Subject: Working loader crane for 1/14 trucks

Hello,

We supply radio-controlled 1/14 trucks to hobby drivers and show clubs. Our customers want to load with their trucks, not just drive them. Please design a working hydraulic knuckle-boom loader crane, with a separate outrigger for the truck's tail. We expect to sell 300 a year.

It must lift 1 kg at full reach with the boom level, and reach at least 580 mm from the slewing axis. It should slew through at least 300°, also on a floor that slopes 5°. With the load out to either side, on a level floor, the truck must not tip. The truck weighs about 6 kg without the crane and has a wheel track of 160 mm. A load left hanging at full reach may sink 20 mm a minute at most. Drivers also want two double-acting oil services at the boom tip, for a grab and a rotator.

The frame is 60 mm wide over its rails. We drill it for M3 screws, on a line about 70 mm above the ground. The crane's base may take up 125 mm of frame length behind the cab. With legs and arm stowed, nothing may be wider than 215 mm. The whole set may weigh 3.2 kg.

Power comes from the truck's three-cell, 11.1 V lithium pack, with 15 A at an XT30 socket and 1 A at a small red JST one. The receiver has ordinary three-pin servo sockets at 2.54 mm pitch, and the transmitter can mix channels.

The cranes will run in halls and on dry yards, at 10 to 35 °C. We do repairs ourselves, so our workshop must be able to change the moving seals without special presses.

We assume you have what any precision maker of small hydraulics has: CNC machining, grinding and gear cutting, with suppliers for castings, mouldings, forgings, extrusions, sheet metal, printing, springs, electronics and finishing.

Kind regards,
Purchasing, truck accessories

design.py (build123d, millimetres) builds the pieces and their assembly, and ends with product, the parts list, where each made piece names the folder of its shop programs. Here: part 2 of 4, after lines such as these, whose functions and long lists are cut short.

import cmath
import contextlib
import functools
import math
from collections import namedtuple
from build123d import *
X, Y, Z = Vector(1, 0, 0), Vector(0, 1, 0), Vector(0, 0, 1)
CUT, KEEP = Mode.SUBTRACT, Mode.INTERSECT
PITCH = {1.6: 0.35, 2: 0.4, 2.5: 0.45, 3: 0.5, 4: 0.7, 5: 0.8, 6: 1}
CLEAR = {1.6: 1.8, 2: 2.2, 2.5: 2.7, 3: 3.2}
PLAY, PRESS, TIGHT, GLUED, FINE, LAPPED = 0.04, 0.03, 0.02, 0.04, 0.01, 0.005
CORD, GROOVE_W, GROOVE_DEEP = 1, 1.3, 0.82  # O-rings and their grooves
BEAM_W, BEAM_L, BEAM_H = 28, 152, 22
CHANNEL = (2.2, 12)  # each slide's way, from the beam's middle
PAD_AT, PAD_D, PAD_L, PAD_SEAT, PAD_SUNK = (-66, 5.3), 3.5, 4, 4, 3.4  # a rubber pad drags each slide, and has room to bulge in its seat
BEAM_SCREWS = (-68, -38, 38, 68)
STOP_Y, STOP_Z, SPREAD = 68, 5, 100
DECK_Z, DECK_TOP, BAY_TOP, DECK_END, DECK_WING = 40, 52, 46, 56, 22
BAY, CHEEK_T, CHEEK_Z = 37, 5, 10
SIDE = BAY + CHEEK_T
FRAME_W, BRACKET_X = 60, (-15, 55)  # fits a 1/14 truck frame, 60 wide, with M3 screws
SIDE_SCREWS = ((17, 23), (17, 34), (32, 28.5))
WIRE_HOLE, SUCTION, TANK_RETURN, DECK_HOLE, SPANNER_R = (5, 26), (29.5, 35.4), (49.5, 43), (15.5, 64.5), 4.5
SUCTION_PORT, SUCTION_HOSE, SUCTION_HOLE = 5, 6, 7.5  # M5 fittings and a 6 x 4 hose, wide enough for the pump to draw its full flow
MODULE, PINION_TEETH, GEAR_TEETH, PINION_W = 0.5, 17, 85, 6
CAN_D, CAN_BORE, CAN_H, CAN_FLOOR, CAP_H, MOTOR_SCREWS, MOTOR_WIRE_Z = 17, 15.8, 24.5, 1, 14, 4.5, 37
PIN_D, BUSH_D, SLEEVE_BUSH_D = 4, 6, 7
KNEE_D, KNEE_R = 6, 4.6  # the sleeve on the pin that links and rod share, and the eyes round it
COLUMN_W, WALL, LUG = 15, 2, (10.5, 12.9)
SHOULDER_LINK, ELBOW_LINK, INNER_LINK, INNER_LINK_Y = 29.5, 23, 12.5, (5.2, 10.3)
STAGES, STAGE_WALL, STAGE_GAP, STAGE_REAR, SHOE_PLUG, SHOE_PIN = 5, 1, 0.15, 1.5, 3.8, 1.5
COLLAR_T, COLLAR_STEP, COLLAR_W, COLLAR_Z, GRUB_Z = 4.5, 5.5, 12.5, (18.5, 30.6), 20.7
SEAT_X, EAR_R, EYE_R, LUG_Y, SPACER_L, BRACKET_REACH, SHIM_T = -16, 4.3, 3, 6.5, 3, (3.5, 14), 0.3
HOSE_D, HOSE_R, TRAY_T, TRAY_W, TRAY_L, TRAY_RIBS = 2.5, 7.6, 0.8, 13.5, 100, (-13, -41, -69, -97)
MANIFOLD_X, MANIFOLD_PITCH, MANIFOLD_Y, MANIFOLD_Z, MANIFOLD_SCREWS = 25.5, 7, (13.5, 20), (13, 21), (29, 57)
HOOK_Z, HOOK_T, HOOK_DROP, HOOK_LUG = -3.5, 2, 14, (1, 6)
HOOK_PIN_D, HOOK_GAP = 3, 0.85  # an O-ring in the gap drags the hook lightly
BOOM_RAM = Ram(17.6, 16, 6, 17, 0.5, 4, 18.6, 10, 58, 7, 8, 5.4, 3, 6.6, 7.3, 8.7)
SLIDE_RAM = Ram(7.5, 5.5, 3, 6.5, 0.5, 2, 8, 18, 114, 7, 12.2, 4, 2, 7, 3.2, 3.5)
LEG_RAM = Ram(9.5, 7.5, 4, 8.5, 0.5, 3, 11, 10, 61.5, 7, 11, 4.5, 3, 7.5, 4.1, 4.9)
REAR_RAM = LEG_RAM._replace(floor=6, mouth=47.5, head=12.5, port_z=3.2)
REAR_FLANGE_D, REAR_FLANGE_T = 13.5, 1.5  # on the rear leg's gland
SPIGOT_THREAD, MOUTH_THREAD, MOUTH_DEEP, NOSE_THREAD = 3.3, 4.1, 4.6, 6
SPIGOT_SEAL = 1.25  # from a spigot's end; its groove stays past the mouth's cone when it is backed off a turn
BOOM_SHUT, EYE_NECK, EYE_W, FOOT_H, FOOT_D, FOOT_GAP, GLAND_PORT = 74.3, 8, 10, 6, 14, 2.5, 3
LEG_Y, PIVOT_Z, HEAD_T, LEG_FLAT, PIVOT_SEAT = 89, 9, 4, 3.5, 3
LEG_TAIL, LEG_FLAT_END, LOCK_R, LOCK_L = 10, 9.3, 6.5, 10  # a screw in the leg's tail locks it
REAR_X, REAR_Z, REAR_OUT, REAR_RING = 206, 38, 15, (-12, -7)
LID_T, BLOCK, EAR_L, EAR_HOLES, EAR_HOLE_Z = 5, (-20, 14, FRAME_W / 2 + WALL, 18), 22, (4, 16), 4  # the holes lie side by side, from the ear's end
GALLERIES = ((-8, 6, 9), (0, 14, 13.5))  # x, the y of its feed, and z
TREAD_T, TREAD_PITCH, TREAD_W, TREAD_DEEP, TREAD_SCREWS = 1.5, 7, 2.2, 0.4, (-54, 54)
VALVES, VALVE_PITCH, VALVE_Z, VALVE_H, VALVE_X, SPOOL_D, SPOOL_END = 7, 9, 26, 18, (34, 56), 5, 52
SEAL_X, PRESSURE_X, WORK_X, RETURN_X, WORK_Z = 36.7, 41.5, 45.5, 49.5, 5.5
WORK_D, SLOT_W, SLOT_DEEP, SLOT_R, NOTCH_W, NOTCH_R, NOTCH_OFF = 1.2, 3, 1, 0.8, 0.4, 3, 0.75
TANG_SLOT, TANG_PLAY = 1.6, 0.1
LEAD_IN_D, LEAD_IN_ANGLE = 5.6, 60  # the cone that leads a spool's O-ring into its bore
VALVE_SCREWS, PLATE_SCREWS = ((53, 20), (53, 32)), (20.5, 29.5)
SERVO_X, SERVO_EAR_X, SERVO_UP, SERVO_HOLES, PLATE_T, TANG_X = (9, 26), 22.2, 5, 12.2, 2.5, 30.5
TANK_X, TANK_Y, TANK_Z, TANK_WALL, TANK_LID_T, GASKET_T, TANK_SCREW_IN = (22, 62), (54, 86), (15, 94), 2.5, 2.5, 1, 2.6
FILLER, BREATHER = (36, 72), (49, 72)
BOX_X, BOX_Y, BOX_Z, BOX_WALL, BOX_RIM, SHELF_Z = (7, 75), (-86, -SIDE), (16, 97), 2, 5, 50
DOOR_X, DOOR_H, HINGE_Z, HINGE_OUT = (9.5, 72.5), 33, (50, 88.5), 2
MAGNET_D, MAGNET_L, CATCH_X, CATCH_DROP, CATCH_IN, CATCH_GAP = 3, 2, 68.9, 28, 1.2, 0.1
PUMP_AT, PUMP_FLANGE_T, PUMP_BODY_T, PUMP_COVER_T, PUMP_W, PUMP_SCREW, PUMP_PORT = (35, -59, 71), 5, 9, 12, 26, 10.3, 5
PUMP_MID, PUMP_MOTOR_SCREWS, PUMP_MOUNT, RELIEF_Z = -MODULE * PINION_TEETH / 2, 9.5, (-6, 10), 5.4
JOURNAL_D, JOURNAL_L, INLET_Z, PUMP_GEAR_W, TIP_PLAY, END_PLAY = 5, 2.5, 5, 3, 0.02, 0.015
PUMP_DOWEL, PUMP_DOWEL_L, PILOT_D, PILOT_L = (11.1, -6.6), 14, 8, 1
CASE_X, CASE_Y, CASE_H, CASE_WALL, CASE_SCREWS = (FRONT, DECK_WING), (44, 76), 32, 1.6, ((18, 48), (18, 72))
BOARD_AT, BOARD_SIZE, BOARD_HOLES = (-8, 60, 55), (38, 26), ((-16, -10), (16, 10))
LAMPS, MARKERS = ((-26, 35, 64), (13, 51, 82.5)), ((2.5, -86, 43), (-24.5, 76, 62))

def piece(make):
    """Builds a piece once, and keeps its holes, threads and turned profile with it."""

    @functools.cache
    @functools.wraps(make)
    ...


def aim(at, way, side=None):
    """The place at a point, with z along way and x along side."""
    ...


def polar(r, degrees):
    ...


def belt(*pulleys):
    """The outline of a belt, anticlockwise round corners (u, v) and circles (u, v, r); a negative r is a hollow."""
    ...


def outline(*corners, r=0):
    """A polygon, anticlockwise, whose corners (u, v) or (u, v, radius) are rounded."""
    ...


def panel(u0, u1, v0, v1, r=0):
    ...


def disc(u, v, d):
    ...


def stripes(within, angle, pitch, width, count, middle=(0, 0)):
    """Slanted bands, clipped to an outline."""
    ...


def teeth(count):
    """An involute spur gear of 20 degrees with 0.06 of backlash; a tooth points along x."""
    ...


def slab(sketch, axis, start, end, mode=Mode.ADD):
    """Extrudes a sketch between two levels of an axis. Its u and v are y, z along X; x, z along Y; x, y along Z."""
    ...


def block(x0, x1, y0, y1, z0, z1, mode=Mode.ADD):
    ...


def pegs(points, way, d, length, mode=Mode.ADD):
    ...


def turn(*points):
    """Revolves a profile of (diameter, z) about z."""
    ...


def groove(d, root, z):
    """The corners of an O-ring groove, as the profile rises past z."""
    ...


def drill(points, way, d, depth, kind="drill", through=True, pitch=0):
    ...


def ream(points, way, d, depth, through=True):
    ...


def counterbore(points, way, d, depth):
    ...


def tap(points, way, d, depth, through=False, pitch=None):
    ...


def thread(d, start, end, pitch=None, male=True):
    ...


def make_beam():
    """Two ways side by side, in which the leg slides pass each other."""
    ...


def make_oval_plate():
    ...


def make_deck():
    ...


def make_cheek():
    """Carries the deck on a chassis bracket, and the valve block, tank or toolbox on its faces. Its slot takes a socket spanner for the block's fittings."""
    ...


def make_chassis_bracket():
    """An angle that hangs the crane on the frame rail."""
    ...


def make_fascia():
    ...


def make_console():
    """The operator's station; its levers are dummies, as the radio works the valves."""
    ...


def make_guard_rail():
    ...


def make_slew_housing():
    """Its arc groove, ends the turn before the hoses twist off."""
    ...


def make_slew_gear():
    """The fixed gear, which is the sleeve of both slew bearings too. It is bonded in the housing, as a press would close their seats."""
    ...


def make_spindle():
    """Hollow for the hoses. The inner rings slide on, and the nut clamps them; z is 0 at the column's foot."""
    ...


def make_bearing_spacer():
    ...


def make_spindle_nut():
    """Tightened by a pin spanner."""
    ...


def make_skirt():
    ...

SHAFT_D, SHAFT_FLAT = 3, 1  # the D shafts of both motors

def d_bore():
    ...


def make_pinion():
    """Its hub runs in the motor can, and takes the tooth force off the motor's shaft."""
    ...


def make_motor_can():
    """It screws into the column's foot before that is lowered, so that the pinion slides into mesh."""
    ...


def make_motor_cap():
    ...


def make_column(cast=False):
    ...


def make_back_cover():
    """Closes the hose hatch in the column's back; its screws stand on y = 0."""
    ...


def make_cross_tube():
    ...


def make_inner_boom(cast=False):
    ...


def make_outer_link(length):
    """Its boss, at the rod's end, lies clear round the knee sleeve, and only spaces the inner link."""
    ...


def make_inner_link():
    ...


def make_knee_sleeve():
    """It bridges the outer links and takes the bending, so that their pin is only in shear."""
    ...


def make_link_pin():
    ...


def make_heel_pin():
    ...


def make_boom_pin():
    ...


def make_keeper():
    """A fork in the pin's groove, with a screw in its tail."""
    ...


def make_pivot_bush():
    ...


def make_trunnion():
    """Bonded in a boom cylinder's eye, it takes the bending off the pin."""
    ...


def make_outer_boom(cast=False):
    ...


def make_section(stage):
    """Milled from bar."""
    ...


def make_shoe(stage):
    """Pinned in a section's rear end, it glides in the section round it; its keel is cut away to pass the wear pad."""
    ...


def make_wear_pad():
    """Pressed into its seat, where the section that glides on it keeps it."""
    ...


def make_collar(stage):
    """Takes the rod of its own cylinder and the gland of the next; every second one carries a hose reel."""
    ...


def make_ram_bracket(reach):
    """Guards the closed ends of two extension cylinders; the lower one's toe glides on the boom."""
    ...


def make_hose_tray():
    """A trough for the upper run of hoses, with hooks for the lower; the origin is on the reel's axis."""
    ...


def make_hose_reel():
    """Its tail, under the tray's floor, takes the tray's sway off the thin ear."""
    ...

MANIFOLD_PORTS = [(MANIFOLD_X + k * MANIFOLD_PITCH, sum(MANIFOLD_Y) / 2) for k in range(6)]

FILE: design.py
MANIFOLD_ENDS = [(x + out, y, sum(MANIFOLD_Z) / 2) for (x, y), out in ((MANIFOLD_PORTS[0], -4.5), (MANIFOLD_PORTS[-1], 4.5))]


@piece
def make_manifold():
    with BuildPart() as p:
        block(MANIFOLD_ENDS[0][0], MANIFOLD_ENDS[1][0], *MANIFOLD_Y, *MANIFOLD_Z)
        for end, way in zip(MANIFOLD_ENDS, (X, -X)):
            tap([end], way, 3, 3.5)
        tap([(x, y, MANIFOLD_Z[1]) for x, y in MANIFOLD_PORTS], -Z, 3, MANIFOLD_Z[1] - MANIFOLD_Z[0], True)
        drill([(x, MANIFOLD_Y[0], sum(MANIFOLD_Z) / 2) for x in MANIFOLD_SCREWS], Y, CLEAR[2], MANIFOLD_Y[1] - MANIFOLD_Y[0])
    return p.part


@piece
def make_hook():
    """It hangs along x from its eye."""
    with BuildPart() as p:
        slab(belt((0, 0, 3), (HOOK_DROP - 5, -0.5, 1.6)), "Z", 0, HOOK_T)
        slab(belt((HOOK_DROP - 6, -1.5, 1.2), (HOOK_DROP, 0, 5)), "Z", 0, HOOK_T)
        slab(belt((HOOK_DROP - 0.3, 0.2, 2.3), (HOOK_DROP - 7, 5, 1.7)), "Z", 0, HOOK_T, CUT)
        pegs([(0, 0, 0)], Z, CLEAR[HOOK_PIN_D], HOOK_T, CUT)
    return p.part


def shoulder_screw(size, stud, d, length, head, high):
    """Its shoulder is at z = 0, and its slotted head above."""
    pitch, top = PITCH[size], length + high
    root = size - 1.3 * pitch
    turn((0, -stud), (root, -stud), (size, 0.7 * pitch - stud), (size, -1), (root, -1), (root, 0), (d - PLAY, 0), (d - PLAY, length), (head, length), (head, top - 0.5), (head - 1, top), (0, top))
    thread(size, -stud, -1)
    block(-head, head, -0.6, 0.6, top - 0.8, top, CUT)


@piece
def make_hook_pin():
    """Screwed home, it leaves the hook room to hang plumb."""
    with BuildPart() as p:
        shoulder_screw(2, 4.5, HOOK_PIN_D, HOOK_T + HOOK_GAP, 5, 1.7)
    return p.part


# ---------------------------------------------------------------- cylinders


def stroke(ram):
    return ram.mouth - ram.spigot - ram.piston - ram.floor


def force(ram, mpa):
    return mpa * math.pi * ram.bore**2 / 4


def mouth(ram, z, way=1):
    """The corners of a barrel's mouth, from outside in. Its thread is wider than the O-rings, and a cone leads them into the bore."""
    core = ram.thread - ram.pitch
    thread(ram.thread, z, z - way * MOUTH_THREAD, ram.pitch, male=False)
    return [(d, z - way * deep) for d, deep in ((ram.thread, 0), (ram.thread, MOUTH_THREAD), (core, MOUTH_THREAD), (ram.bore, MOUTH_DEEP))]


def relief(pitch):
    """The width of the groove in which a thread runs out."""
    return max(1, round(1.6 * pitch, 1))


def spigot(ram):
    """The sealed and threaded spigot of a gland or cap, up to its shoulder at z = 0."""
    land, root, start, end = ram.bore - 0.06, ram.thread - 1.4 * ram.pitch, -SPIGOT_THREAD, -relief(ram.pitch)
    thread(ram.thread, start, end, ram.pitch)
    return ((land - 0.5, -ram.spigot), (land, 0.25 - ram.spigot), *groove(land, ram.bore - 2 * GROOVE_DEEP, SPIGOT_SEAL - ram.spigot), (land, start), (ram.thread, start + ram.pitch / 2),
            (ram.thread, end), (root, end), (root, 0))


@piece
def make_boom_barrel():
    ram, band = BOOM_RAM, BOOM_RAM.mouth - 5
    with BuildPart() as p:
        turn((0, -5), (11, -5), (11, 3.5), (ram.outer, 4.6), (ram.outer, band - 0.7), (ram.gland, band), (ram.gland, ram.mouth - 0.5), (ram.gland - 1, ram.mouth),
             *mouth(ram, ram.mouth), (ram.bore, ram.floor), (0, ram.floor))
        counterbore([(0, 0, ram.floor)], -Z, 4, ram.floor - ram.port_z + 1.6)
        block(ram.flat, ram.outer, -8, 8, 3.5, ram.port_z + 2.6, CUT)
        drill([(ram.flat, 0, ram.port_z)], -X, 2.5, ram.flat - 1, through=False)
        tap([(ram.flat, 0, ram.port_z)], -X, ram.port, 3.5)
        ream([(5.5, 0, 0)], -X, SLEEVE_BUSH_D, 11)
    return p.part


@piece
def make_leg_barrel(ram):
    """The barrel of a front leg has a tail with two flats, on which it swings, and a thread for its lock screw."""
    tail = -LEG_TAIL if ram is LEG_RAM else 0
    with BuildPart() as p:
        turn((0, tail), (ram.outer - 1, tail), (ram.outer, tail + 0.5), (ram.outer, ram.mouth), *mouth(ram, ram.mouth), (0, ram.mouth - MOUTH_DEEP))
        ream([(0, 0, ram.mouth)], -Z, ram.bore, ram.mouth - ram.floor, False)
        counterbore([(0, 0, ram.floor)], -Z, 4, ram.floor - ram.port_z + 1.6)
        block(ram.flat, ram.outer, -5, 5, ram.port_z - 2.6, ram.port_z + 2.6, CUT)
        tap([(ram.flat, 0, ram.port_z)], -X, ram.port, ram.flat - 1.2, True)
        if tail:
            for side in (1, -1):
                block(-5, 5, side * LEG_FLAT, side * 5, tail, LEG_FLAT_END, CUT)
            ream([(0, LEG_FLAT, 0)], -Y, PIN_D, 2 * LEG_FLAT)
            tap([(0, LEG_FLAT, -LOCK_R)], -Y, 2, 2 * LEG_FLAT, True)
    return p.part


SLIDE_CAP_Z = SLIDE_RAM.floor - SLIDE_RAM.spigot


@piece
def make_slide_barrel():
    ram = SLIDE_RAM
    with BuildPart() as p:
        turn((ram.outer, SLIDE_CAP_Z), (ram.outer, ram.mouth), *mouth(ram, ram.mouth), *mouth(ram, SLIDE_CAP_Z, -1)[::-1])
    return p.part


@piece
def make_slide_cap(first):
    """Its shoulder is at z = 0, and its eye above; the port lies on the +x side, beside the eye's screw on the first cylinder and square to it on the others."""
    ram, eye, across = SLIDE_RAM, SLIDE_CAP_Z, X if first else Y
    port = eye - ram.port_z
    with BuildPart() as p:
        turn((0, -ram.spigot), *spigot(ram), (ram.outer, 0), (ram.outer, eye + 2.5), (ram.outer - 2, eye + 3.5), (0, eye + 3.5))
        drill([(0, 0, -ram.spigot)], Z, 1.6, ram.spigot + port + 0.8, through=False)
        block(ram.flat, ram.outer, -4, 4, port - 2.6, eye + 4, CUT)
        tap([(ram.flat, 0, port)], -X, ram.port, 2.2)
        for side in (1, -1):
            slab(panel(-4, 4, eye - 3.8, eye + 4), "X" if first else "Y", side * 2, side * 4, CUT)
        tap([across * 2 + Z * eye], -across, 2, 4, True)
    return p.part


def gland_well(ram):
    """The bore in which the oil runs along the rod to the gland's port."""
    return ram.rod + (0.2 if ram is SLIDE_RAM else 0.6)


@piece
def make_gland(ram):
    """Its shoulder is at z = 0. An extension cylinder's has a threaded nose, by which a collar holds it; a rear leg's has a flange, on which the truck stands."""
    guide, well, seal = ram.rod, gland_well(ram), ram.head - 2
    nose = ram is SLIDE_RAM
    top = ram.head + COLLAR_T * nose
    with BuildPart() as p:
        end = [(ram.gland, top - 0.5), (ram.gland - 1, top)]
        if ram is REAR_RAM:
            end = [(ram.gland, top - REAR_FLANGE_T), (REAR_FLANGE_D, top - REAR_FLANGE_T), (REAR_FLANGE_D, top - 0.5), (REAR_FLANGE_D - 1, top)]
        if nose:
            root, neck = NOSE_THREAD - 1.4 * ram.pitch, ram.head + relief(ram.pitch)
            end = [(ram.gland, ram.head - 0.2), (ram.gland - 0.4, ram.head), (root, ram.head), (root, neck), (NOSE_THREAD, neck), (NOSE_THREAD, top - 0.35), (root, top)]
            thread(NOSE_THREAD, top, neck, ram.pitch)
        turn((well, -ram.spigot), *spigot(ram), (ram.gland - 0.6, 0), (ram.gland, 0.3), *end, (guide, top),
             *groove(guide, ram.rod + 2 * GROOVE_DEEP - PLAY, seal)[::-1], (guide, GLAND_PORT + 1.8), (well, GLAND_PORT + 1.8))
        block(ram.gland_flat, ram.gland, -ram.gland, ram.gland, GLAND_PORT - 2.6, GLAND_PORT + 2.6, CUT)
        tap([(ram.gland_flat, 0, GLAND_PORT)], -X, ram.port, ram.gland_flat - well / 2 + 0.4, True)
    return p.part


@piece
def make_piston(ram, rim=0):
    d, top = ram.bore - 0.06, ram.piston + rim
    with BuildPart() as p:
        turn((0, 0), (d - 1, 0), (d, 0.7), *groove(d, ram.bore - 2 * GROOVE_DEEP, ram.piston / 2), (d, top - 0.3), (d - 0.6, top), (0, top))
        if rim:
            counterbore([(0, 0, top)], -Z, 10, rim)
        tap([(0, 0, ram.piston)], -Z, ram.end, ram.piston, True)
    return p.part


def rod_shoulder(ram):
    """Where the rod's outer shoulder stands when the cylinder is shut."""
    face = ram.mouth + ram.head
    return {BOOM_RAM: BOOM_SHUT - EYE_NECK, SLIDE_RAM: face + SHIM_T + COLLAR_STEP}.get(ram, face + FOOT_GAP)


def rod_studs(ram):
    return min(ram.piston - 0.5, 6), {BOOM_RAM: 4.6, SLIDE_RAM: COLLAR_T + 2.2}.get(ram, 4)


@piece
def make_rod(ram):
    """From the piston's face, at z = 0, with a stud at each end."""
    d, length, (inner, outer) = ram.rod - PLAY, rod_shoulder(ram) - ram.floor - ram.piston, rod_studs(ram)
    pitch = PITCH[ram.end]
    root, neck = ram.end - 1.3 * pitch, relief(pitch)
    with BuildPart() as p:
        turn((0, -inner), (root, -inner), (ram.end, 0.65 * pitch - inner), (ram.end, -neck), (root, -neck), (root, 0), (d - 0.3, 0), (d, 0.4), (d, length - 0.4), (d - 0.3, length),
             (root, length), (root, length + neck), (ram.end, length + neck), (ram.end, length + outer - 0.65 * pitch), (root, length + outer), (0, length + outer))
        thread(ram.end, -inner, -neck)
        thread(ram.end, length + outer, length + neck)
    return p.part


@piece
def make_rod_eye():
    with BuildPart() as p:
        slab(belt((0, 0, KNEE_R), (-3.3, -EYE_NECK), (3.3, -EYE_NECK)), "X", -EYE_W / 2, EYE_W / 2)
        ream([(EYE_W / 2, 0, 0)], -X, KNEE_D, EYE_W)
        tap([(0, 0, -EYE_NECK)], Z, BOOM_RAM.end, 5.8, True)
    return p.part


@piece
def make_foot():
    with BuildPart() as p:
        turn((0, 0), (6, 0), (7, 1.5), (FOOT_D - 2.5, FOOT_H - 1.2), (FOOT_D, FOOT_H - 1.2), (FOOT_D, FOOT_H), (0, FOOT_H))
        tap([(0, 0, 0)], Z, LEG_RAM.end, FOOT_H, True)
    return p.part


# ---------------------------------------------------------------- legs and rear outrigger

HEAD_Y = (BEAM_L / 2, BEAM_L / 2 + HEAD_T)


def slide_bar():
    """The bar that runs in the beam, with the slot for its stop screw and the seat of its drag pad."""
    outside = 0.1 - CHANNEL[1]
    block(outside, -0.1 - CHANNEL[0], 4 - BEAM_L / 2, BEAM_L / 2, WALL + 0.1, BEAM_H - 0.2)
    slab(belt((STOP_Y - SPREAD + 0.3, STOP_Z, 1.3), (STOP_Y + 1, STOP_Z, 1.3)), "X", outside, outside + 2.6, CUT)
    slab(panel(8 - BEAM_L / 2, BEAM_L / 2 - 5, 8.5, BEAM_H - 2.5, 3.2), "X", outside, outside + 7, CUT)
    counterbore([(-0.1 - CHANNEL[0], *PAD_AT)], -X, PAD_SEAT, PAD_SUNK)


@piece
def make_leg_slide():
    """Its head has the leg's pivot boss. At each end of the swing a post stops the leg where its lock screw finds a hole."""
    post_y, boss, low = LEG_Y - 2.8, LOCK_R + 1.8, 12.8
    post_x = math.sqrt((LEG_RAM.outer / 2) ** 2 - (LEG_Y - post_y) ** 2)
    with BuildPart() as p:
        slide_bar()
        block(0.1 - CHANNEL[1], 9, *HEAD_Y, PIVOT_Z - low, BEAM_H - 0.2)
        half = [(HEAD_Y[0], boss + 3), (HEAD_Y[1], boss + 3), (HEAD_Y[1], boss, 2.1), (LEG_Y - LEG_FLAT, boss)]
        slab(outline(*((y, PIVOT_Z - z, *r) for y, z, *r in half), *((y, PIVOT_Z + z, *r) for y, z, *r in half[::-1])), "X", -3.8, 3.8)
        for side in (1, -1):
            block(post_x, 9, HEAD_Y[1], post_y, PIVOT_Z + side * LEG_TAIL, PIVOT_Z + side * low)
        drill([(0, LEG_Y - LEG_FLAT, PIVOT_Z + side * LOCK_R) for side in (1, -1)], -Y, 2.1, LOCK_L - 2 * LEG_FLAT + 1, through=False)
        drill([(0, LEG_Y - LEG_FLAT, PIVOT_Z)], -Y, PIN_D, PIVOT_SEAT, through=False)
        tap([(0, LEG_Y - LEG_FLAT - PIVOT_SEAT, PIVOT_Z)], -Y, 3, LEG_Y - LEG_FLAT - PIVOT_SEAT - HEAD_Y[0], True)
    return p.part


WAVE_T = 0.5
PIVOT_L = PIVOT_SEAT + 2 * LEG_FLAT + WAVE_T + 0.1


@piece
def make_leg_pivot():
    """Its shoulder sits in the slide's boss, and keeps the bending off the thread."""
    with BuildPart() as p:
        shoulder_screw(3, 5, PIN_D, PIVOT_L, 8, 1.9)
    return p.part


@piece
def make_rear_slide():
    """Its head drops to a ring, which stands on the flange of the leg's gland; a set screw keeps the lifted leg from dropping out."""
    low, high = REAR_RING
    with BuildPart() as p:
        slide_bar()
        block(0.1 - CHANNEL[1], 8, *HEAD_Y, low, BEAM_H - 0.2)
        slab(belt((-8, HEAD_Y[1]), (8, HEAD_Y[1]), (0, LEG_Y, 8)), "Z", low, high)
        with BuildPart():
            slab(outline((HEAD_Y[1], high), (LEG_Y, high), (HEAD_Y[1] + 2, BEAM_H - 4), (HEAD_Y[1], BEAM_H - 4)), "X", 2, 8)
            slab(panel(-6, 6, HEAD_Y[1], LEG_Y + 8, 4), "Z", high, BEAM_H, CUT)
        ream([(0, LEG_Y, low)], Z, LEG_RAM.gland + 0.05, high - low)
        tap([(0, LEG_Y + 8, (low + high) / 2)], -Y, 2.5, 8 - LEG_RAM.gland / 2 + 0.3, True)
    return p.part


@piece
def make_rear_lid():
    """Closes the rear beam. Its ears bolt to the sides of a 1/14 truck frame, 60 wide, with M3 screws; its block has two galleries of its own for each leg."""
    x0, x1, half, top = BLOCK
    rail = FRAME_W / 2
    with BuildPart() as p:
        block(-BEAM_W / 2, BEAM_W / 2, -BEAM_L / 2, BEAM_L / 2, 0, LID_T)
        block(x0 - EAR_L, x1, -half, half, 0, top)
        slab(panel(x0 - 2 * EAR_L, x0, -rail, rail, 2.1), "Z", 0, top, CUT)
        for side in (1, -1):
            drill([(x0 - EAR_L + x, side * half, EAR_HOLE_Z) for x in EAR_HOLES], -side * Y, CLEAR[3], half - rail)
        slab(stripes(panel(x0 - EAR_L, x1, -half, half), 60, TREAD_PITCH, TREAD_W, 7, ((x0 + x1) / 2, 0)), "Z", top - TREAD_DEEP, top, CUT)
        drill([(0, y, LID_T) for y in BEAM_SCREWS], -Z, CLEAR[2.5], LID_T)
        counterbore([(0, y, LID_T) for y in BEAM_SCREWS], -Z, 4.8, 2.6)
        tap([(x1, y, z) for y in (-24, -8, 8, 24) for z in (7, 13.5)], -X, 3, 5)
        tap([(x1, y, LID_T / 2) for y in TREAD_SCREWS], -X, 2, 4.5)
        for x, y, z in GALLERIES:
            for side in (1, -1):
                drill([(x, side * half, z)], -side * Y, 2.5, half - y + 2, through=False)
                tap([(x, side * half, z)], -side * Y, 3, 4)
                drill([(x0, side * y, z)], X, 2.5, x - x0, through=False)
                tap([(x0, side * y, z)], X, 3, 4)
    return p.part


TREAD_BOLTS = [(-STOP_Y, STOP_Z), *((y, BEAM_H + LID_T / 2) for y in TREAD_SCREWS)]


@piece
def make_tread_plate():
    height = BEAM_H + LID_T
    with BuildPart() as p:
        slab(panel(-BEAM_L / 2, BEAM_L / 2, 0, height), "Z", 0, TREAD_T)
        for angle, pitch, count, deep in ((-40, TREAD_PITCH - 1.5, 19, TREAD_DEEP), (50, TREAD_PITCH - 2.5, 27, TREAD_DEEP / 2)):
            slab(stripes(panel(-BEAM_L / 2, BEAM_L / 2, 0, height), angle, pitch, TREAD_W, count, (0, height / 2)), "Z", TREAD_T - deep, TREAD_T, CUT)
        drill([(*at, TREAD_T) for at in TREAD_BOLTS], -Z, CLEAR[2], TREAD_T)
    return p.part


# ---------------------------------------------------------------- valves

VALVE_Y = [VALVE_PITCH * (k - (VALVES - 1) / 2) for k in range(VALVES)]
VALVE_TOP, BALL_D = VALVE_Z + VALVE_H / 2, 2.5
PLATE_Y = BAY - 2.7
LEAD_IN_TIP = LEAD_IN_D / 2 / math.tan(math.radians(LEAD_IN_ANGLE / 2))


def gallery(mouths, way, d, depth):
    """A drilling whose reamed mouth a pressed ball shuts."""
    drill(mouths, way, d, depth, through=False)
    ream(mouths, way, BALL_D - 0.05, 3.2, False)


@piece
def make_valve_block():
    """Pressure and return galleries cross all seven bores; an upright drilling, shut by a ball, joins each bore to its two ports."""
    back, front = VALVE_X
    with BuildPart() as p:
        block(back, front, -BAY, BAY, VALVE_TOP - VALVE_H, VALVE_TOP)
        ports = [(front, y, VALVE_Z + z) for y in VALVE_Y for z in (WORK_Z, -WORK_Z)]
        drill(ports, -X, 2.5, front - WORK_X + 1.5, through=False)
        tap(ports, -X, 3, 4)
        gallery([(WORK_X, y, VALVE_TOP) for y in VALVE_Y], -Z, WORK_D, VALVE_H / 2 + WORK_Z - 0.6)
        for side in (1, -1):
            ends = [(x, side * BAY, VALVE_Z) for x in (PRESSURE_X, RETURN_X)]
            drill(ends, -side * Y, 3.3, BAY, through=False)
            tap(ends, -side * Y, 4, 5.2)
            tap([(x, side * BAY, z) for x, z in VALVE_SCREWS], -side * Y, 2.5, 5.5)
        ream([(back, y, VALVE_Z) for y in VALVE_Y], X, SPOOL_D, SPOOL_END + 0.7 - back, False)
        with Locations(*(aim((back, y, VALVE_Z), X) for y in VALVE_Y)):
            Cone(LEAD_IN_D / 2, 0, LEAD_IN_TIP, align=(Align.CENTER, Align.CENTER, Align.MIN), mode=CUT)
        tap([(back, y, z) for y in (-PLATE_Y, PLATE_Y) for z in PLATE_SCREWS], X, 2, 5)
    return p.part


@piece
def make_spool():
    """Centred, it shuts both ports. Turned, one slot joins a port to the pressure groove, and the other the second port to the return groove.

    A crescent notch on each side of a slot opens first, and meters the oil over 17 degrees. Each spool is ground to its own measured bore, and stays with it. z is 0 at the block's back.
    """
    d, (seal, pressure, work, back, end, tang) = SPOOL_D - LAPPED, (x - VALVE_X[0] for x in (SEAL_X, PRESSURE_X, WORK_X, RETURN_X, SPOOL_END, TANG_X))
    with BuildPart() as p:
        turn((0, tang), (4, tang), (4, -0.9), (6.5, -0.9), (6.5, -0.05), (d, -0.05), *groove(d, SPOOL_D - 2 * GROOVE_DEEP, seal),
             *(corner for z in (pressure, back) for corner in ((d, z - 1.25), (3, z - 1.25), (3, z + 1.25), (d, z + 1.25))), (d, end - 0.3), (d - 0.6, end), (0, end))
        for side, start, stop in ((1, pressure - 1, work + 1.4), (-1, back + 1, work - 1.4)):
            slab(panel(-SLOT_W / 2, SLOT_W / 2, start, stop, SLOT_R), "X", side * (SPOOL_D / 2 - SLOT_DEEP), side * SPOOL_D, CUT)
            slab(disc(0, 0, SPOOL_D + 0.4) - disc(-side * NOTCH_OFF, 0, 2 * NOTCH_R), "Z", work - NOTCH_W / 2, work + NOTCH_W / 2, CUT)
            block(side * (TANG_SLOT - TANG_PLAY) / 2, side * 3, -3, 3, tang, -0.9, CUT)
    return p.part


COUPLING_X, SPLINE_D, SPLINE_END = (SERVO_X[1] + 0.2, VALVE_X[0] - 1), 3.9, SERVO_X[1] + 3.6


@piece
def make_coupling():
    """A set screw locks it on the servo's spline; its slot takes the spool's tang."""
    length = COUPLING_X[1] - COUPLING_X[0]
    with BuildPart() as p:
        turn((0, 0), (8, 0), (8, length - 0.3), (7.4, length), (0, length))
        counterbore([(0, 0, 0)], Z, SPLINE_D + 0.05, SPLINE_END - COUPLING_X[0])
        tap([(0, -4, 2)], Y, 2, 2.35, True)
        block(-TANG_SLOT / 2, TANG_SLOT / 2, -5, 5, TANG_X - 0.1 - COUPLING_X[0], length, CUT)
    return p.part


SERVO_Z = VALVE_Z + SERVO_UP
SERVO_BOLTS = [(SERVO_EAR_X, y, SERVO_Z + z) for y in VALVE_Y for z in (-SERVO_HOLES, SERVO_HOLES)]


@piece
def make_servo_plate():
    face, window = SERVO_EAR_X + PLATE_T, VALVE_Y[-1] + 4.6
    with BuildPart() as p:
        block(SERVO_EAR_X, face, 0.2 - BAY, BAY - 0.2, SERVO_Z - 14.5, SERVO_Z + 14.5)
        for side in (1, -1):
            block(face, VALVE_X[0], side * window, side * (BAY - 0.2), PLATE_SCREWS[0] - 3, PLATE_SCREWS[1] + 2.5)
        slab(panel(-window, window, SERVO_Z - 10.4, SERVO_Z + 10.4, 1.6), "X", SERVO_EAR_X, face, CUT)
        tap(SERVO_BOLTS, X, 1.6, PLATE_T, True)
        drill([(SERVO_EAR_X, y, z) for y in (-PLATE_Y, PLATE_Y) for z in PLATE_SCREWS], X, CLEAR[2], VALVE_X[0] - SERVO_EAR_X)
    return p.part


# ---------------------------------------------------------------- pump: z along the motor's axis, from the motor's face

PUMP_BOLTS = [(x, PUMP_MID + y) for x in (-PUMP_SCREW, PUMP_SCREW) for y in (-PUMP_SCREW, PUMP_SCREW)]
PUMP_DOWELS = [(side * PUMP_DOWEL[0], PUMP_MID + PUMP_DOWEL[1]) for side in (1, -1)]
PUMP_FLOOR, CHAMBER_D, JOURNAL_DEEP = PUMP_BODY_T - PUMP_GEAR_W - END_PLAY, MODULE * (PINION_TEETH + 2) + TIP_PLAY, JOURNAL_L + 0.6
PUMP_SIDE, PUMP_SEAL, PUMP_AXES = BOX_Y[1] - BOX_WALL - PUMP_AT[1], 21, (0, 2 * PUMP_MID)


def pump_face():
    return panel(-PUMP_W / 2, PUMP_W / 2, PUMP_MID - PUMP_W / 2, PUMP_MID + PUMP_W / 2, 2)


def pump_ports():
    return belt((-PUMP_PORT, PUMP_MID, 1.7), (PUMP_PORT, PUMP_MID, 1.7))


@piece
def make_pump_flange():
    """It centres the motor by its pilot, and holds the two dowels that line up body and cover."""
    with BuildPart() as p:
        slab(panel(-PUMP_SIDE, PUMP_SIDE, PUMP_MID - PUMP_W / 2, PUMP_W / 2, 2), "Z", 0, PUMP_FLANGE_T)
        drill([(0, 0, PUMP_FLANGE_T)], -Z, 3.2, PUMP_FLANGE_T)
        ream([(0, 0, 0)], Z, PILOT_D + FINE, PILOT_L + 0.6, False)
        ream([(*at, 0) for at in PUMP_DOWELS], Z, 2 + TIGHT, PUMP_FLANGE_T)
        drill([(x, 0, PUMP_FLANGE_T) for x in (-PUMP_MOTOR_SCREWS, PUMP_MOTOR_SCREWS)], -Z, CLEAR[3], PUMP_FLANGE_T)
        counterbore([(x, 0, PUMP_FLANGE_T) for x in (-PUMP_MOTOR_SCREWS, PUMP_MOTOR_SCREWS)], -Z, 6, 3.2)
        tap([(*at, PUMP_FLANGE_T) for at in PUMP_BOLTS], -Z, 2.5, PUMP_FLANGE_T, True)
        tap([(PUMP_SIDE, y, PUMP_FLANGE_T / 2) for y in PUMP_MOUNT], -X, 2.5, 5)
    return p.part


@piece
def make_pump_body():
    """The oil comes in at its -x side."""
    inlet, core = [(-PUMP_W / 2, PUMP_MID, INLET_Z)], SUCTION_PORT - PITCH[SUCTION_PORT]
    with BuildPart() as p:
        slab(pump_face(), "Z", 0, PUMP_BODY_T)
        pegs([(0, y, PUMP_FLOOR) for y in PUMP_AXES], Z, CHAMBER_D, PUMP_BODY_T, CUT)
        slab(pump_ports(), "Z", PUMP_FLOOR, PUMP_BODY_T, CUT)
        ream([(0, y, PUMP_FLOOR) for y in PUMP_AXES], -Z, JOURNAL_D, JOURNAL_DEEP, False)
        drill([(0, 0, PUMP_FLOOR - JOURNAL_DEEP)], -Z, SHAFT_D + 0.1, PUMP_FLOOR - JOURNAL_DEEP)
        counterbore([(0, 0, 0)], Z, 4.65, GROOVE_W)
        ream([(*at, PUMP_BODY_T) for at in PUMP_DOWELS], -Z, 2 + LAPPED, PUMP_BODY_T)
        drill(inlet, X, core, PUMP_W / 2 - PUMP_PORT, through=False)
        with Locations(aim((-PUMP_PORT, PUMP_MID, INLET_Z), X)):
            Cone(core / 2, 0, 0.3 * core, align=(Align.CENTER, Align.CENTER, Align.MIN), mode=CUT)
        tap(inlet, X, SUCTION_PORT, 4.8)
        drill([(*at, PUMP_BODY_T) for at in PUMP_BOLTS], -Z, CLEAR[2.5], PUMP_BODY_T)
    return p.part


@piece
def make_pump_gear():
    """Its journals run in body and cover, so that the motor's shaft carries torque only. Journals and tips are ground, and the faces to the measured depth of its body's chambers."""
    d, tip, wide, low, high = JOURNAL_D - FINE, MODULE * (PINION_TEETH + 2), PUMP_GEAR_W, -JOURNAL_L, PUMP_GEAR_W + JOURNAL_L
    with BuildPart() as p:
        turn((0, low), (d - 0.4, low), (d, low + 0.2), (d, 0), (tip, 0), (tip, wide), (d, wide), (d, high - 0.2), (d - 0.4, high), (0, high))
        slab(disc(0, 0, tip + 2) - teeth(PINION_TEETH), "Z", 0, wide, CUT)
        slab(d_bore(), "Z", low, high, CUT)
    return p.part


RELIEF_SEAT, DRAIN = 2, (-1, PUMP_MID + PUMP_W / 2, RELIEF_Z)

@piece
def make_pump_cover():
    """The outlet is at +x. What the relief valve lets by, and what leaks past the journals, goes back to the tank from the port at -x."""
    with BuildPart() as p:
        slab(pump_face(), "Z", 0, PUMP_COVER_T)
        slab(disc(0, PUMP_MID, PUMP_SEAL + 1.6) - disc(0, PUMP_MID, PUMP_SEAL - 1.6), "Z", 0, 0.78, CUT)
        ports = [(x, PUMP_MID, PUMP_COVER_T) for x in (-PUMP_PORT, PUMP_PORT)]
        drill(ports[:1], -Z, 3.3, PUMP_COVER_T - RELIEF_Z, through=False)
        drill(ports[1:], -Z, 3.3, PUMP_COVER_T)
        tap(ports, -Z, 4, 4)
        drill([(*at, PUMP_COVER_T) for at in PUMP_BOLTS], -Z, CLEAR[2.5], PUMP_COVER_T)
        ream([(0, y, 0) for y in PUMP_AXES], Z, JOURNAL_D, JOURNAL_DEEP, False)
        ream([(*at, 0) for at in PUMP_DOWELS], Z, 2 + LAPPED, (PUMP_DOWEL_L - PUMP_BODY_T) / 2 + 1, False)
        drill([(0, y, JOURNAL_DEEP) for y in PUMP_AXES], Z, 2.2, RELIEF_Z - JOURNAL_DEEP + 0.4, through=False)
        gallery([DRAIN], -Y, 2, DRAIN[1] - PUMP_AXES[1] + 1.5)
        mouth = (-PUMP_W / 2, PUMP_MID, RELIEF_Z)
        counterbore([mouth], X, 3.3, PUMP_W / 2 + RELIEF_SEAT)
        drill([(RELIEF_SEAT, PUMP_MID, RELIEF_Z)], X, 1.5, PUMP_PORT - RELIEF_SEAT, through=False)
        tap([mouth], X, 4, 5.5)
    return p.part


# ---------------------------------------------------------------- tank

TANK_BOLTS = [(y, z) for y in (TANK_Y[0] + TANK_SCREW_IN, TANK_Y[1] - TANK_SCREW_IN) for z in (TANK_Z[0] + TANK_SCREW_IN, sum(TANK_Z) / 2, TANK_Z[1] - TANK_SCREW_IN)]
TANK_TOP, TANK_FOOT, GASKET_SQUEEZE = TANK_Z[1] - 1.5, 4, 0.2


def tank_room():
    """It goes round a boss for each of the lid's middle screws."""
    r, (near_boss, far_boss) = 5.2, TANK_BOLTS[1::3]
    near, far, low, high, middle = TANK_Y[0] + 4 + r, TANK_Y[1] - TANK_WALL - r, TANK_Z[0] + TANK_WALL + r, TANK_TOP - 4 - r, near_boss[1]
    return belt((near, low, r), (far, low, r), (far, middle - 9, r), (*far_boss, -2.6), (far, middle + 9, r), (far, high, r), (near, high, r), (near, middle + 9, r), (*near_boss, -2.6), (near, middle - 9, r))


@piece
def make_tank():
    (x0, x1), (y0, y1), (z0, z1) = TANK_X, TANK_Y, TANK_Z
    with BuildPart() as p:
        slab(panel(y0, y1, z0, z1, 1), "X", x0, x1)
        block(x0 - 10, x0 + 2, SIDE, y0 + TANK_FOOT, SIDE_SCREWS[0][1] - 5, SIDE_SCREWS[1][1] + 5)
        slab(tank_room(), "X", x0 + 3, x1, CUT)
        slab(panel(y0 + 6, y1 - 5, 48, z1 - 7, 2.5), "X", x0, x0 + 0.8, CUT)
        slab(panel(x0 + 2, x1 - 7, y0 + 2, y1 - 2, 3.2), "Z", TANK_TOP, z1, CUT)
        tap([(x1, y, z) for y, z in TANK_BOLTS], -X, 2, 4)
        drill([(x, y0 + TANK_FOOT, z) for x, z in SIDE_SCREWS[:2]], -Y, CLEAR[3], y0 + TANK_FOOT - SIDE)
        tap([(SUCTION[0], y0, SUCTION[1])], Y, SUCTION_PORT, 4, True)
        tap([(TANK_RETURN[0], y0, TANK_RETURN[1])], Y, 4, 4, True)
        tap([(*at, TANK_TOP) for at in (FILLER, BREATHER)], -Z, 6, 4, True, 0.5)
    return p.part


@piece
def make_tank_gasket():
    with BuildPart() as p:
        slab(panel(*TANK_Y, *TANK_Z, 1) - tank_room(), "Z", 0, GASKET_T)
        pegs([(y, z, 0) for y, z in TANK_BOLTS], Z, CLEAR[2], GASKET_T, CUT)
    return p.part


@piece
def make_tank_lid():
    middle = sum(TANK_Y) / 2
    with BuildPart() as p:
        slab(panel(*TANK_Y, *TANK_Z, 1), "Z", 0, TANK_LID_T)
        for k in range(10):
            z = TANK_Z[0] + 7 + 6.3 * k
            for side in (1, -1):
                slab(belt((middle + side * 1.8, z, 1.05), (middle + side * 11, z + 8, 1.05)), "Z", TANK_LID_T - TREAD_DEEP, TANK_LID_T, CUT)
        drill([(y, z, TANK_LID_T) for y, z in TANK_BOLTS], -Z, CLEAR[2], TANK_LID_T)
    return p.part


@piece
def make_filler():
    """A cap with a breather hole."""
    with BuildPart() as p:
        turn((0, -5.5), (5.3, -5.5), (6, -5.1), (6, -1), (5.3, -1), (5.3, 0), (8, 0), (8, 5), (6.5, 6), (0, 6))
        thread(6, -5.5, -1, 0.5)
        drill([(0, 0, 6)], -Z, 1.5, 11.5)
    return p.part


# ---------------------------------------------------------------- toolbox, control box, lamps

HINGE_Y, KNUCKLE_X, HINGE_PIN, LED_HOLE = BOX_Y[0] - HINGE_OUT, (20, 62), 16, 3.1
RING_GAP = 0.8  # an O-ring at each end of a door's knuckle is squeezed to it


@piece
def make_toolbox():
    """Two tiers under a tray: the pump above, its speed controller below."""
    (x0, x1), (y0, y1), (z0, z1), t = BOX_X, BOX_Y, BOX_Z, BOX_WALL
    roof, (lamp_x, _, lamp_z), catch_y = z1 - BOX_RIM, MARKERS[0], y0 + CATCH_IN + CATCH_GAP
    with BuildPart() as p:
        slab(outline((x0, y0, 1.5), (x1, y0, 1.5), (x1, y1), (x0, y1)), "Z", z0, z1)
        slab(outline((x0 + 1.5, y0 + 1.5), (x1 - 1.5, y0 + 1.5), (x1 - 1.5, y1 - 1.5), (x0 + 1.5, y1 - 1.5), r=1), "Z", roof, z1, CUT)
        block(x0 + t, x1 - t, y0 + t, y1 - t, z0 + t, SHELF_Z, CUT)
        block(x0 + t, x1 - t, y0 + t, y1 - t, SHELF_Z + t, roof - t, CUT)
        block(x0 + 3.5, x1 - 3.5, y0, y0 + t, z0 + 3, HINGE_Z[0] - 3, CUT)
        block(x0 + 3.5, x1 - 3.5, y0, y0 + t, SHELF_Z + 3, HINGE_Z[1] - 2.5, CUT)
        slab(panel(54, x1 - 4, y0 + 12, y1 - 5, 3), "Z", SHELF_Z, SHELF_Z + t, CUT)
        slab(panel(x0 + t, 52, y0 + 3, y0 + 16, 2), "Z", SHELF_Z, SHELF_Z + t, CUT)
        slab(panel(43, x1 - 6, 57, 85, 3), "Y", y1 - t, y1, CUT)
        slab(disc(*SUCTION, SUCTION_HOLE + 1.5), "Y", y1 - t, y1, CUT)
        slab(panel(PRESSURE_X - 4, VALVE_X[1], VALVE_Z - 8.7, VALVE_Z + 8.7, 2.5), "Y", y1 - t - 1, y1, CUT)
        pegs([(x, y1, z) for x, z in SIDE_SCREWS], -Y, 3.4, t, CUT)
        pegs([(PUMP_AT[0] + PUMP_FLANGE_T / 2, y1, PUMP_AT[2] + z) for z in PUMP_MOUNT], -Y, 2.9, t, CUT)
        slab(panel(y1 - 16, y1 - 4, WIRE_HOLE[1] - 5, WIRE_HOLE[1] + 8, 3), "X", x0, x0 + t, CUT)
        pegs([(x0, y0 + 7, 62 + 5 * k) for k in range(6)], X, 1.8, t, CUT)
        for z in HINGE_Z:
            for start, end in ((x0 + 1.5, x0 + 4), (KNUCKLE_X[0] - 3.5, KNUCKLE_X[0] - RING_GAP), (KNUCKLE_X[1] + RING_GAP, KNUCKLE_X[1] + 3.5), (x1 - 4, x1 - 1.5)):
                slab(belt((HINGE_Y, z, 2), (y0 + 0.5, z - 2), (y0 + 0.5, z + 2)), "X", start, end)
            pegs([(x0, HINGE_Y, z)], X, 2.1, x1 - x0, CUT)
            block(CATCH_X - 2.6, x1 - t, catch_y, catch_y + MAGNET_L + 1, z - CATCH_DROP - 2.6, z - CATCH_DROP + 2.6)
            pegs([(CATCH_X, catch_y, z - CATCH_DROP)], Y, MAGNET_D + 0.2, MAGNET_L, CUT)
        block(lamp_x - 3.5, x0 + 1, y0, y0 + t, lamp_z - 6, lamp_z + 6)
        pegs([(lamp_x, y0, lamp_z)], Y, LED_HOLE, t, CUT)
    return p.part


@piece
def make_door():
    """Hinged at its top, on the x axis; a pair of magnets keeps it shut, and its drip rail stops it when it stands out level."""
    (x0, x1), inner, face = DOOR_X, HINGE_OUT, 0.4
    middle, field = (x0 + x1) / 2, panel(x0 + 2, x1 - 2, 2 - DOOR_H, -4.6)
    with BuildPart() as p:
        slab(panel(x0, x1, -DOOR_H, -2.6, 1), "Y", face, inner)
        slab(panel(x0, x1, -DOOR_H, -2.6, 1) - field, "Y", face - 0.7, face)
        for angle, pitch, width, count, high in ((-45, 7.5, 2.6, 7, 0.7), (45, 3.5, 1, 15, 0.4)):
            slab(stripes(field, angle, pitch, width, count, (middle, -DOOR_H / 2 - 1.3)), "Y", face - high, face)
        slab(panel(middle - 4.5, middle + 4.5, 3.5 - DOOR_H, 12 - DOOR_H, 2), "Y", face - 1.3, face)
        slab(panel(middle - 3, middle + 3, 5 - DOOR_H, 10.5 - DOOR_H, 1) - panel(middle - 0.8, middle + 0.8, -DOOR_H, 0), "Y", face - 1.3, face - 0.3, CUT)
        slab(belt((0, 0, 1.8), (0.4, -3), (inner, -3)), "X", *KNUCKLE_X)
        block(*KNUCKLE_X, -3, 0, 0.6, HINGE_OUT)
        pegs([(CATCH_X, inner, -CATCH_DROP)], Y, MAGNET_D + 1.8, CATCH_IN)
        pegs([(CATCH_X, inner + CATCH_IN, -CATCH_DROP)], -Y, MAGNET_D + 0.2, MAGNET_L, CUT)
        for x, way in ((BOX_X[0] + 1.5, X), (BOX_X[1] - 1.5, -X)):
            pegs([(x, 0, 0)], way, 2.2, HINGE_PIN + 0.2, CUT)
    return p.part


@piece
def make_control_box():
    """Covers the slew board. A pod at its side carries the front work lamp."""
    (x0, x1), (y0, y1), t = CASE_X, CASE_Y, CASE_WALL
    (pod_x, pod_y, pod_z), (top_x, top_y, top_z), (marker_x, _, marker_z) = LAMPS[0], LAMPS[1], MARKERS[1]
    top = DECK_TOP + CASE_H
    with BuildPart() as p:
        slab(panel(x0, x1, y0, y1, 1), "Z", DECK_TOP, top)
        block(x0, pod_x + 4, pod_y - 8, y0 + 1, DECK_TOP, pod_z)
        slab(panel(x0 + 1.5, x1 - 1.5, y0 + 1.5, y1 - 1.5, 1), "Z", top_z, top, CUT)
        block(x0 + t, x1 - t, y0 + t, y1 - t, DECK_TOP, top_z - t, CUT)
        block(x0 + t, pod_x + 4 - t, pod_y - 8 + t, y0 + t, DECK_TOP, pod_z - t, CUT)
        for k in range(5):
            z = DECK_TOP + 5 + 4 * k
            block(x0, x0 + t, y0 + 2, y0 + 10, z, z + 1.6, CUT)
            block(x0 + 10, x0 + 30, y0, y0 + t, z, z + 1.6, CUT)
        for y in (y0 + 3, y1 - 14):
            block(x0 - 0.6, x0, y, y + 11, top - 6, top - 2)
        posts = [(*at, top_z) for at in CASE_SCREWS]
        pegs(posts, -Z, 6.4, top_z - DECK_TOP)
        pegs(posts, -Z, 4.2, top_z - DECK_TOP - 3, CUT)
        pegs(posts, -Z, 2.4, top_z - DECK_TOP, CUT)
        pegs(LAMPS, -Z, 2.4, t, CUT)
        pegs([(top_x - 12, top_y + 6, top_z)], -Z, 3, t, CUT)
        pegs([(marker_x, y1, marker_z)], -Y, LED_HOLE, t, CUT)
    return p.part


LAMP_Z = 9


@piece
def make_work_lamp():
    """It shines along x."""
    with BuildPart() as p:
        slab(outline((-2, 0), (2, 0), (2, LAMP_Z - 3.2), (4.5, LAMP_Z - 3.2, 1), (4.5, LAMP_Z + 3.2, 1), (-4.5, LAMP_Z + 3.2, 1), (-4.5, LAMP_Z - 3.2, 1), (-2, LAMP_Z - 3.2)), "X", -2.5, 2.5)
        slab(panel(-3.6, 3.6, LAMP_Z - 2.3, LAMP_Z + 2.3, 1.1), "X", 1, 2.5, CUT)
        drill([(2.5, 0, LAMP_Z)], -X, LED_HOLE, 5)
        tap([(0, 0, 0)], Z, 2, 4)
    return p.part


@piece
def make_marker_lens():
    with BuildPart() as p:
        slab(panel(-3.2, 3.2, -5, 5, 1.2), "Z", 0, 3.8)
        chamfer(p.edges().group_by(Axis.Z)[-1], 0.7)
        pegs([(0, 0, 0)], Z, 3.4, 2.9, CUT)
    return p.part


@piece
def make_slew_board():
    """The lamps' resistors, and the slew motor's speed controller, which starts and stops it over half a second to spare its gears."""
    with BuildPart() as p:
        slab(panel(-BOARD_SIZE[0] / 2, BOARD_SIZE[0] / 2, -BOARD_SIZE[1] / 2, BOARD_SIZE[1] / 2), "Z", 0, 1.6)
        pegs([(*at, 0) for at in BOARD_HOLES], Z, CLEAR[2], 1.6, CUT)
    return p.part


SPRING_WIRE, SPRING_D, SPRING_L, SPRING_FREE, SPRING_COILS = 0.45, 3, 8.8, 11.7, 10


@piece
def make_relief_spring():
    """Its preload of 7 N holds the ball down up to the relief pressure."""
    with BuildPart() as p:
        inner = SPRING_D - 2 * SPRING_WIRE
        turn((inner, 0), (SPRING_D, 0), (SPRING_D, SPRING_L), (inner, SPRING_L))
    return p.part


# ---------------------------------------------------------------- bought parts

HEADS = {
    "ISO4762": {1.6: (3, 1.6), 2: (3.8, 2), 2.5: (4.5, 2.5), 3: (5.5, 3)},
    "ISO7045": {1.6: (3.2, 1.3), 2: (4, 1.6)},
    "ISO7380": {2.5: (4.7, 1.4)},
}


def hex_head(flats, start, end, mode=Mode.ADD):
    with BuildSketch() as sketch:
        RegularPolygon(flats / 2, 6, major_radius=False)
    slab(sketch.sketch, "Z", start, end, mode)


@piece
def make_screw(standard, d, length):
    wide, high = HEADS.get(standard, {}).get(d, (d, 0))
    head = {"ISO4026": [], "ISO4762": [(wide, 0), (wide, high - 0.2), (wide - 0.3, high)]}.get(standard, [(wide, 0), (wide, 0.35 * high), (0.55 * wide, high)])
    with BuildPart() as p:
        turn((0, -length), (0.75 * d, -length), (d, 0.12 * d - length), (d, 0), *head, (0, high))
        hex_head(0.6 * d, high - 0.5 * d, high, CUT)
    return p.part


@piece
def make_nut():
    with BuildPart() as p:
        hex_head(4, 0, 1.6)
        pegs([(0, 0, 0)], Z, 2, 1.6, CUT)
    return p.part


@piece
def make_ring(bore, outside, length):
    """A washer, spacer, bearing ring or, without a bore, a dowel or pad."""
    with BuildPart() as p:
        turn((bore, 0), (outside, 0), (outside, length), (bore, length))
    return p.part


@piece
def make_o_ring(bore):
    with BuildPart() as p:
        Torus((bore + CORD) / 2, CORD / 2)
    return p.part


@piece
def make_ball(d):
    with BuildPart() as p:
        Sphere(d / 2)
    return p.part


@piece
def make_led():
    with BuildPart() as p:
        turn((0, 0), (3.8, 0), (3.8, 1), (3, 1), (3, 3.7), (2.2, 4.7), (0, 5.1))
        for x in (-LED_LEGS, LED_LEGS):
            block(x - 0.25, x + 0.25, -0.25, 0.25, -4, 0)
    return p.part


Fitting = namedtuple("Fitting", "stud ring high tail reach bore")
FITTINGS = {2: Fitting(1.6, 3.8, 3.4, 2.1, 4, 0.7), 3: Fitting(2.5, 5, 4.4, 3, 6, 1), 4: Fitting(3.2, 6.5, 5, 4.4, 7, 1.3), 5: Fitting(3.5, 8, 7, 6.4, 8, 2.6)}
LED_LEGS, TAILS = 1.25, {1: [X], 2: [Vector(polar(1, -20)), Vector(polar(1, 20))]}


@piece
def make_banjo(d, tails):
    """A hollow bolt through an eye; its hose tails lie along x."""
    size = FITTINGS[d]
    with BuildPart() as p:
        turn((0, -size.stud), (d, -size.stud), (d, 0), (size.ring, 0), (size.ring, size.high), (0, size.high))
        hex_head(d + 1, size.high, size.high + 1)
        for bore, mode in ((size.tail, Mode.ADD), (size.bore, CUT)):
            for way in TAILS[tails]:
                pegs([way * size.reach + Z * size.high / 2], -way, bore, size.reach - 0.6 * (mode is CUT) - d / 2 * (mode is not CUT), mode)
        pegs([(0, 0, -size.stud)], Z, d / 2, size.stud + size.high - 0.3, CUT)
        thread(d, 0, -size.stud)
    return p.part


@piece
def make_nipple(d):
    size = FITTINGS[d]
    with BuildPart() as p:
        turn((0, -size.stud), (d, -size.stud), (d, 0), (size.tail, 0), (size.tail, size.reach), (0, size.reach))
        hex_head(d + 1.5, 0, 2)
        pegs([(0, 0, -size.stud)], Z, d / 2, size.stud + size.reach, CUT)
        thread(d, 0, -size.stud)
    return p.part


@piece
def make_coupler():
    with BuildPart() as p:
        turn((0, -1.9), (3, -1.9), (3, 2), (4, 2), (4, 4), (3, 4), (3, 5), (3.6, 5), (3.6, 6.5), (0, 6.5))
        hex_head(4.5, 0, 2)
        thread(3, 0, -1.9)
    return p.part


GEARBOX_L, N20_L, OUTRUNNER_D, OUTRUNNER_L = 12, 27, 28, 23.5


def d_shaft(start, flat, end):
    pegs([(0, 0, start)], Z, SHAFT_D, end - start)
    block(SHAFT_FLAT, SHAFT_D, -SHAFT_D, SHAFT_D, flat, end, CUT)


@piece
def make_gearmotor():
    with BuildPart() as p:
        block(-6, 6, -5, 5, -GEARBOX_L, 0)
        slab(disc(0, 0, 12) & panel(-7, 7, -5, 5), "Z", -N20_L, -GEARBOX_L)
        pegs([(0, 0, 0)], Z, 4, 0.7)
        pegs([(x, 0, -N20_L) for x in (-4, 4)], -Z, 1.2, 1.5)
        pegs([(0, 0, 0.7)], -Z, SHAFT_D + 0.05, 6.7, CUT)
        tap([(x, 0, 0) for x in (-MOTOR_SCREWS, MOTOR_SCREWS)], -Z, 1.6, 2.5)
    return p.part


@piece
def make_gearmotor_shaft():
    with BuildPart() as p:
        d_shaft(-5.9, 1, 10)
    return p.part


@piece
def make_pump_stator():
    with BuildPart() as p:
        turn((3.05, PILOT_L), (PILOT_D, PILOT_L), (PILOT_D, 0), (OUTRUNNER_D - 2, 0), (OUTRUNNER_D, -1), (OUTRUNNER_D, -6), (8, -6), (8, -9), (22, -9), (22, -20), (3.05, -20))
        tap([(x, 0, 0) for x in (-PUMP_MOTOR_SCREWS, PUMP_MOTOR_SCREWS)], -Z, 3, 4.2)
    return p.part


@piece
def make_pump_rotor():
    with BuildPart() as p:
        turn((0, -OUTRUNNER_L), (20, -OUTRUNNER_L), (OUTRUNNER_D, -21), (OUTRUNNER_D, -6.6), (22.6, -6.6), (22.6, -20.3), (0, -20.3))
        d_shaft(-21, PUMP_FLANGE_T + 2, PUMP_FLANGE_T + PUMP_BODY_T)
    return p.part


@piece
def make_servo():
    """Its origin is on its output axis, at x = 0 of the crane."""
    with BuildPart() as p:
        slab(panel(-4, 4, SERVO_UP - 10, SERVO_UP + 10, 0.8), "X", *SERVO_X)
        slab(panel(-4, 4, SERVO_UP - 14, SERVO_UP + 14, 0.8), "X", SERVO_EAR_X - 1, SERVO_EAR_X)
        pegs([(SERVO_EAR_X, 0, SERVO_UP + z) for z in (-SERVO_HOLES, SERVO_HOLES)], -X, CLEAR[1.6], 1, CUT)
        pegs([(SERVO_X[1], 0, 0)], -X, SPLINE_D + 0.05, 5, CUT)
    return p.part


@piece
def make_servo_output():
    with BuildPart() as p:
        pegs([(SPLINE_END, 0, 0)], -X, SPLINE_D, SPLINE_END - SERVO_X[1] + 4.9)
    return p.part


@piece
def make_moulding(length, wide, high):
    """A plug or a shrink-wrapped unit, from its leads along x."""
    with BuildPart() as p:
        slab(panel(-wide / 2, wide / 2, 0, high, high / 5), "X", 0, length)
    return p.part


@piece
def make_cable_tie(d, hose):
    """Drawn tight round a tube or a bundle, and round a hose that lies so far along x."""
    loops = [(0, 0, d / 2), (hose, 0, HOSE_D / 2 + 0.2) if hose else (0.1, 0, d / 2)]
    end = loops[1][0] + loops[1][2]
    with BuildPart() as p:
        slab(belt(*((x, y, r + 0.6) for x, y, r in loops)) - belt(*loops), "Z", -1.1, 1.1)
        block(end + 0.2, end + 2.2, -1.5, 1.5, -1.6, 1.6)
    return p.part


@piece
def make_grommet(hole, length):
    with BuildPart() as p:
        turn((0.8 * hole, -length), (hole + 0.1, -length), (hole + 0.1, 0), (hole + 1.3, 0), (hole + 1.3, 0.8), (0.8 * hole, 0.8))
    return p.part


# ---------------------------------------------------------------- parts list

KINDS, PLACES, BODIES = {}, {}, {"base": []}
JOINS, JOINTS, STOPS, LOOPS, DRIVES, CABLES, BENCH = [], [], [], [], [], [], [[]]
ALU, HARD_ALU, CAST, DRAWN = "aluminium 6061-T6", "aluminium 7075-T6", "aluminium A356", "aluminium 6063-T6"  # the castings are heat-treated to T6
SHEET, STAINLESS, PIN_STEEL, STEEL, BRASS = "stainless steel 304", "stainless steel 303", "stainless steel 420", "steel C45", "brass C360"
RED, DARK_RED, BLACK, ANODISED, PRINTED, BRIGHT = "#f2200c paint", "#a8241a paint", "#151517 paint", "black anodised", "#19191b plastic", "stainless steel"


def made(name, material, finish, make, *sizes, folder=None):
    KINDS[name] = make, sizes, {"folder": folder or name.lower().replace(" ", "_"), "material": material, "finish": finish}


def bought(name, sold_as, make, *sizes, **facts):
    KINDS[name] = make, sizes, {"bought": sold_as, **facts}
    return name


def shape(name):
    make, sizes, _ = KINDS[name]
    return make(*sizes)


made("Deck", ALU, ANODISED, make_deck)
made("Beam", ALU, ANODISED, make_beam)
made("Rear beam", ALU, "aluminium", make_beam, folder="beam")
made("Cheek", ALU, ANODISED, make_cheek)
made("Chassis bracket", DRAWN, ANODISED, make_chassis_bracket)
made("Fascia", SHEET, BLACK, make_fascia)
made("Oval plate", SHEET, BRIGHT, make_oval_plate)
made("Console", "PA12", PRINTED, make_console)
made("Guard rail", SHEET, BLACK, make_guard_rail)
made("Slew housing", ALU, ANODISED, make_slew_housing)
made("Slew gear", STEEL, "blackened steel", make_slew_gear)
made("Spindle", STEEL, "blackened steel", make_spindle)
made("Bearing spacer", ALU, "aluminium", make_bearing_spacer)
made("Spindle nut", STEEL, "blackened steel", make_spindle_nut)
made("Skirt", ALU, RED, make_skirt)
made("Pinion", BRASS, "brass", make_pinion)
made("Motor can", ALU, ANODISED, make_motor_can)
made("Motor cap", ALU, ANODISED, make_motor_cap)
made("Column", CAST, RED, make_column)
made("Back cover", SHEET, RED, make_back_cover)
made("Cross tube", ALU, RED, make_cross_tube)
made("Inner boom", CAST, RED, make_inner_boom)
made("Outer boom", CAST, RED, make_outer_boom)
made("Shoulder outer link", HARD_ALU, ANODISED, make_outer_link, SHOULDER_LINK)
made("Elbow outer link", HARD_ALU, ANODISED, make_outer_link, ELBOW_LINK)
made("Inner link", HARD_ALU, ANODISED, make_inner_link)
made("Knee sleeve", "alloy steel 42CrMo4", "blackened steel", make_knee_sleeve)
made("Link pin", PIN_STEEL, BRIGHT, make_link_pin)
made("Heel pin", PIN_STEEL, BRIGHT, make_heel_pin)
made("Boom pin", PIN_STEEL, BRIGHT, make_boom_pin)
made("Shoulder pin", PIN_STEEL, RED, make_boom_pin)
made("Keeper", SHEET, BLACK, make_keeper)
made("Pivot bush", BRASS, "brass", make_pivot_bush)
made("Trunnion", BRASS, "brass", make_trunnion)
for stage in range(1, STAGES + 1):
    made(f"Section {stage}", ALU, ANODISED, make_section, stage)
    made(f"Shoe {stage}", "acetal (POM)", PRINTED, make_shoe, stage)
    made(f"Collar {stage}", ALU, ANODISED, make_collar, stage)
made("Wear pad", "acetal (POM)", PRINTED, make_wear_pad)
made("Lower cylinder bracket", ALU, RED, make_ram_bracket, BRACKET_REACH[0])
made("Upper cylinder bracket", ALU, DARK_RED, make_ram_bracket, BRACKET_REACH[1])
made("Hose tray", SHEET, RED, make_hose_tray)
made("Hose reel", ALU, ANODISED, make_hose_reel)
made("Manifold", ALU, RED, make_manifold)
made("Hook", SHEET, RED, make_hook)
made("Hook pin", STAINLESS, BRIGHT, make_hook_pin)
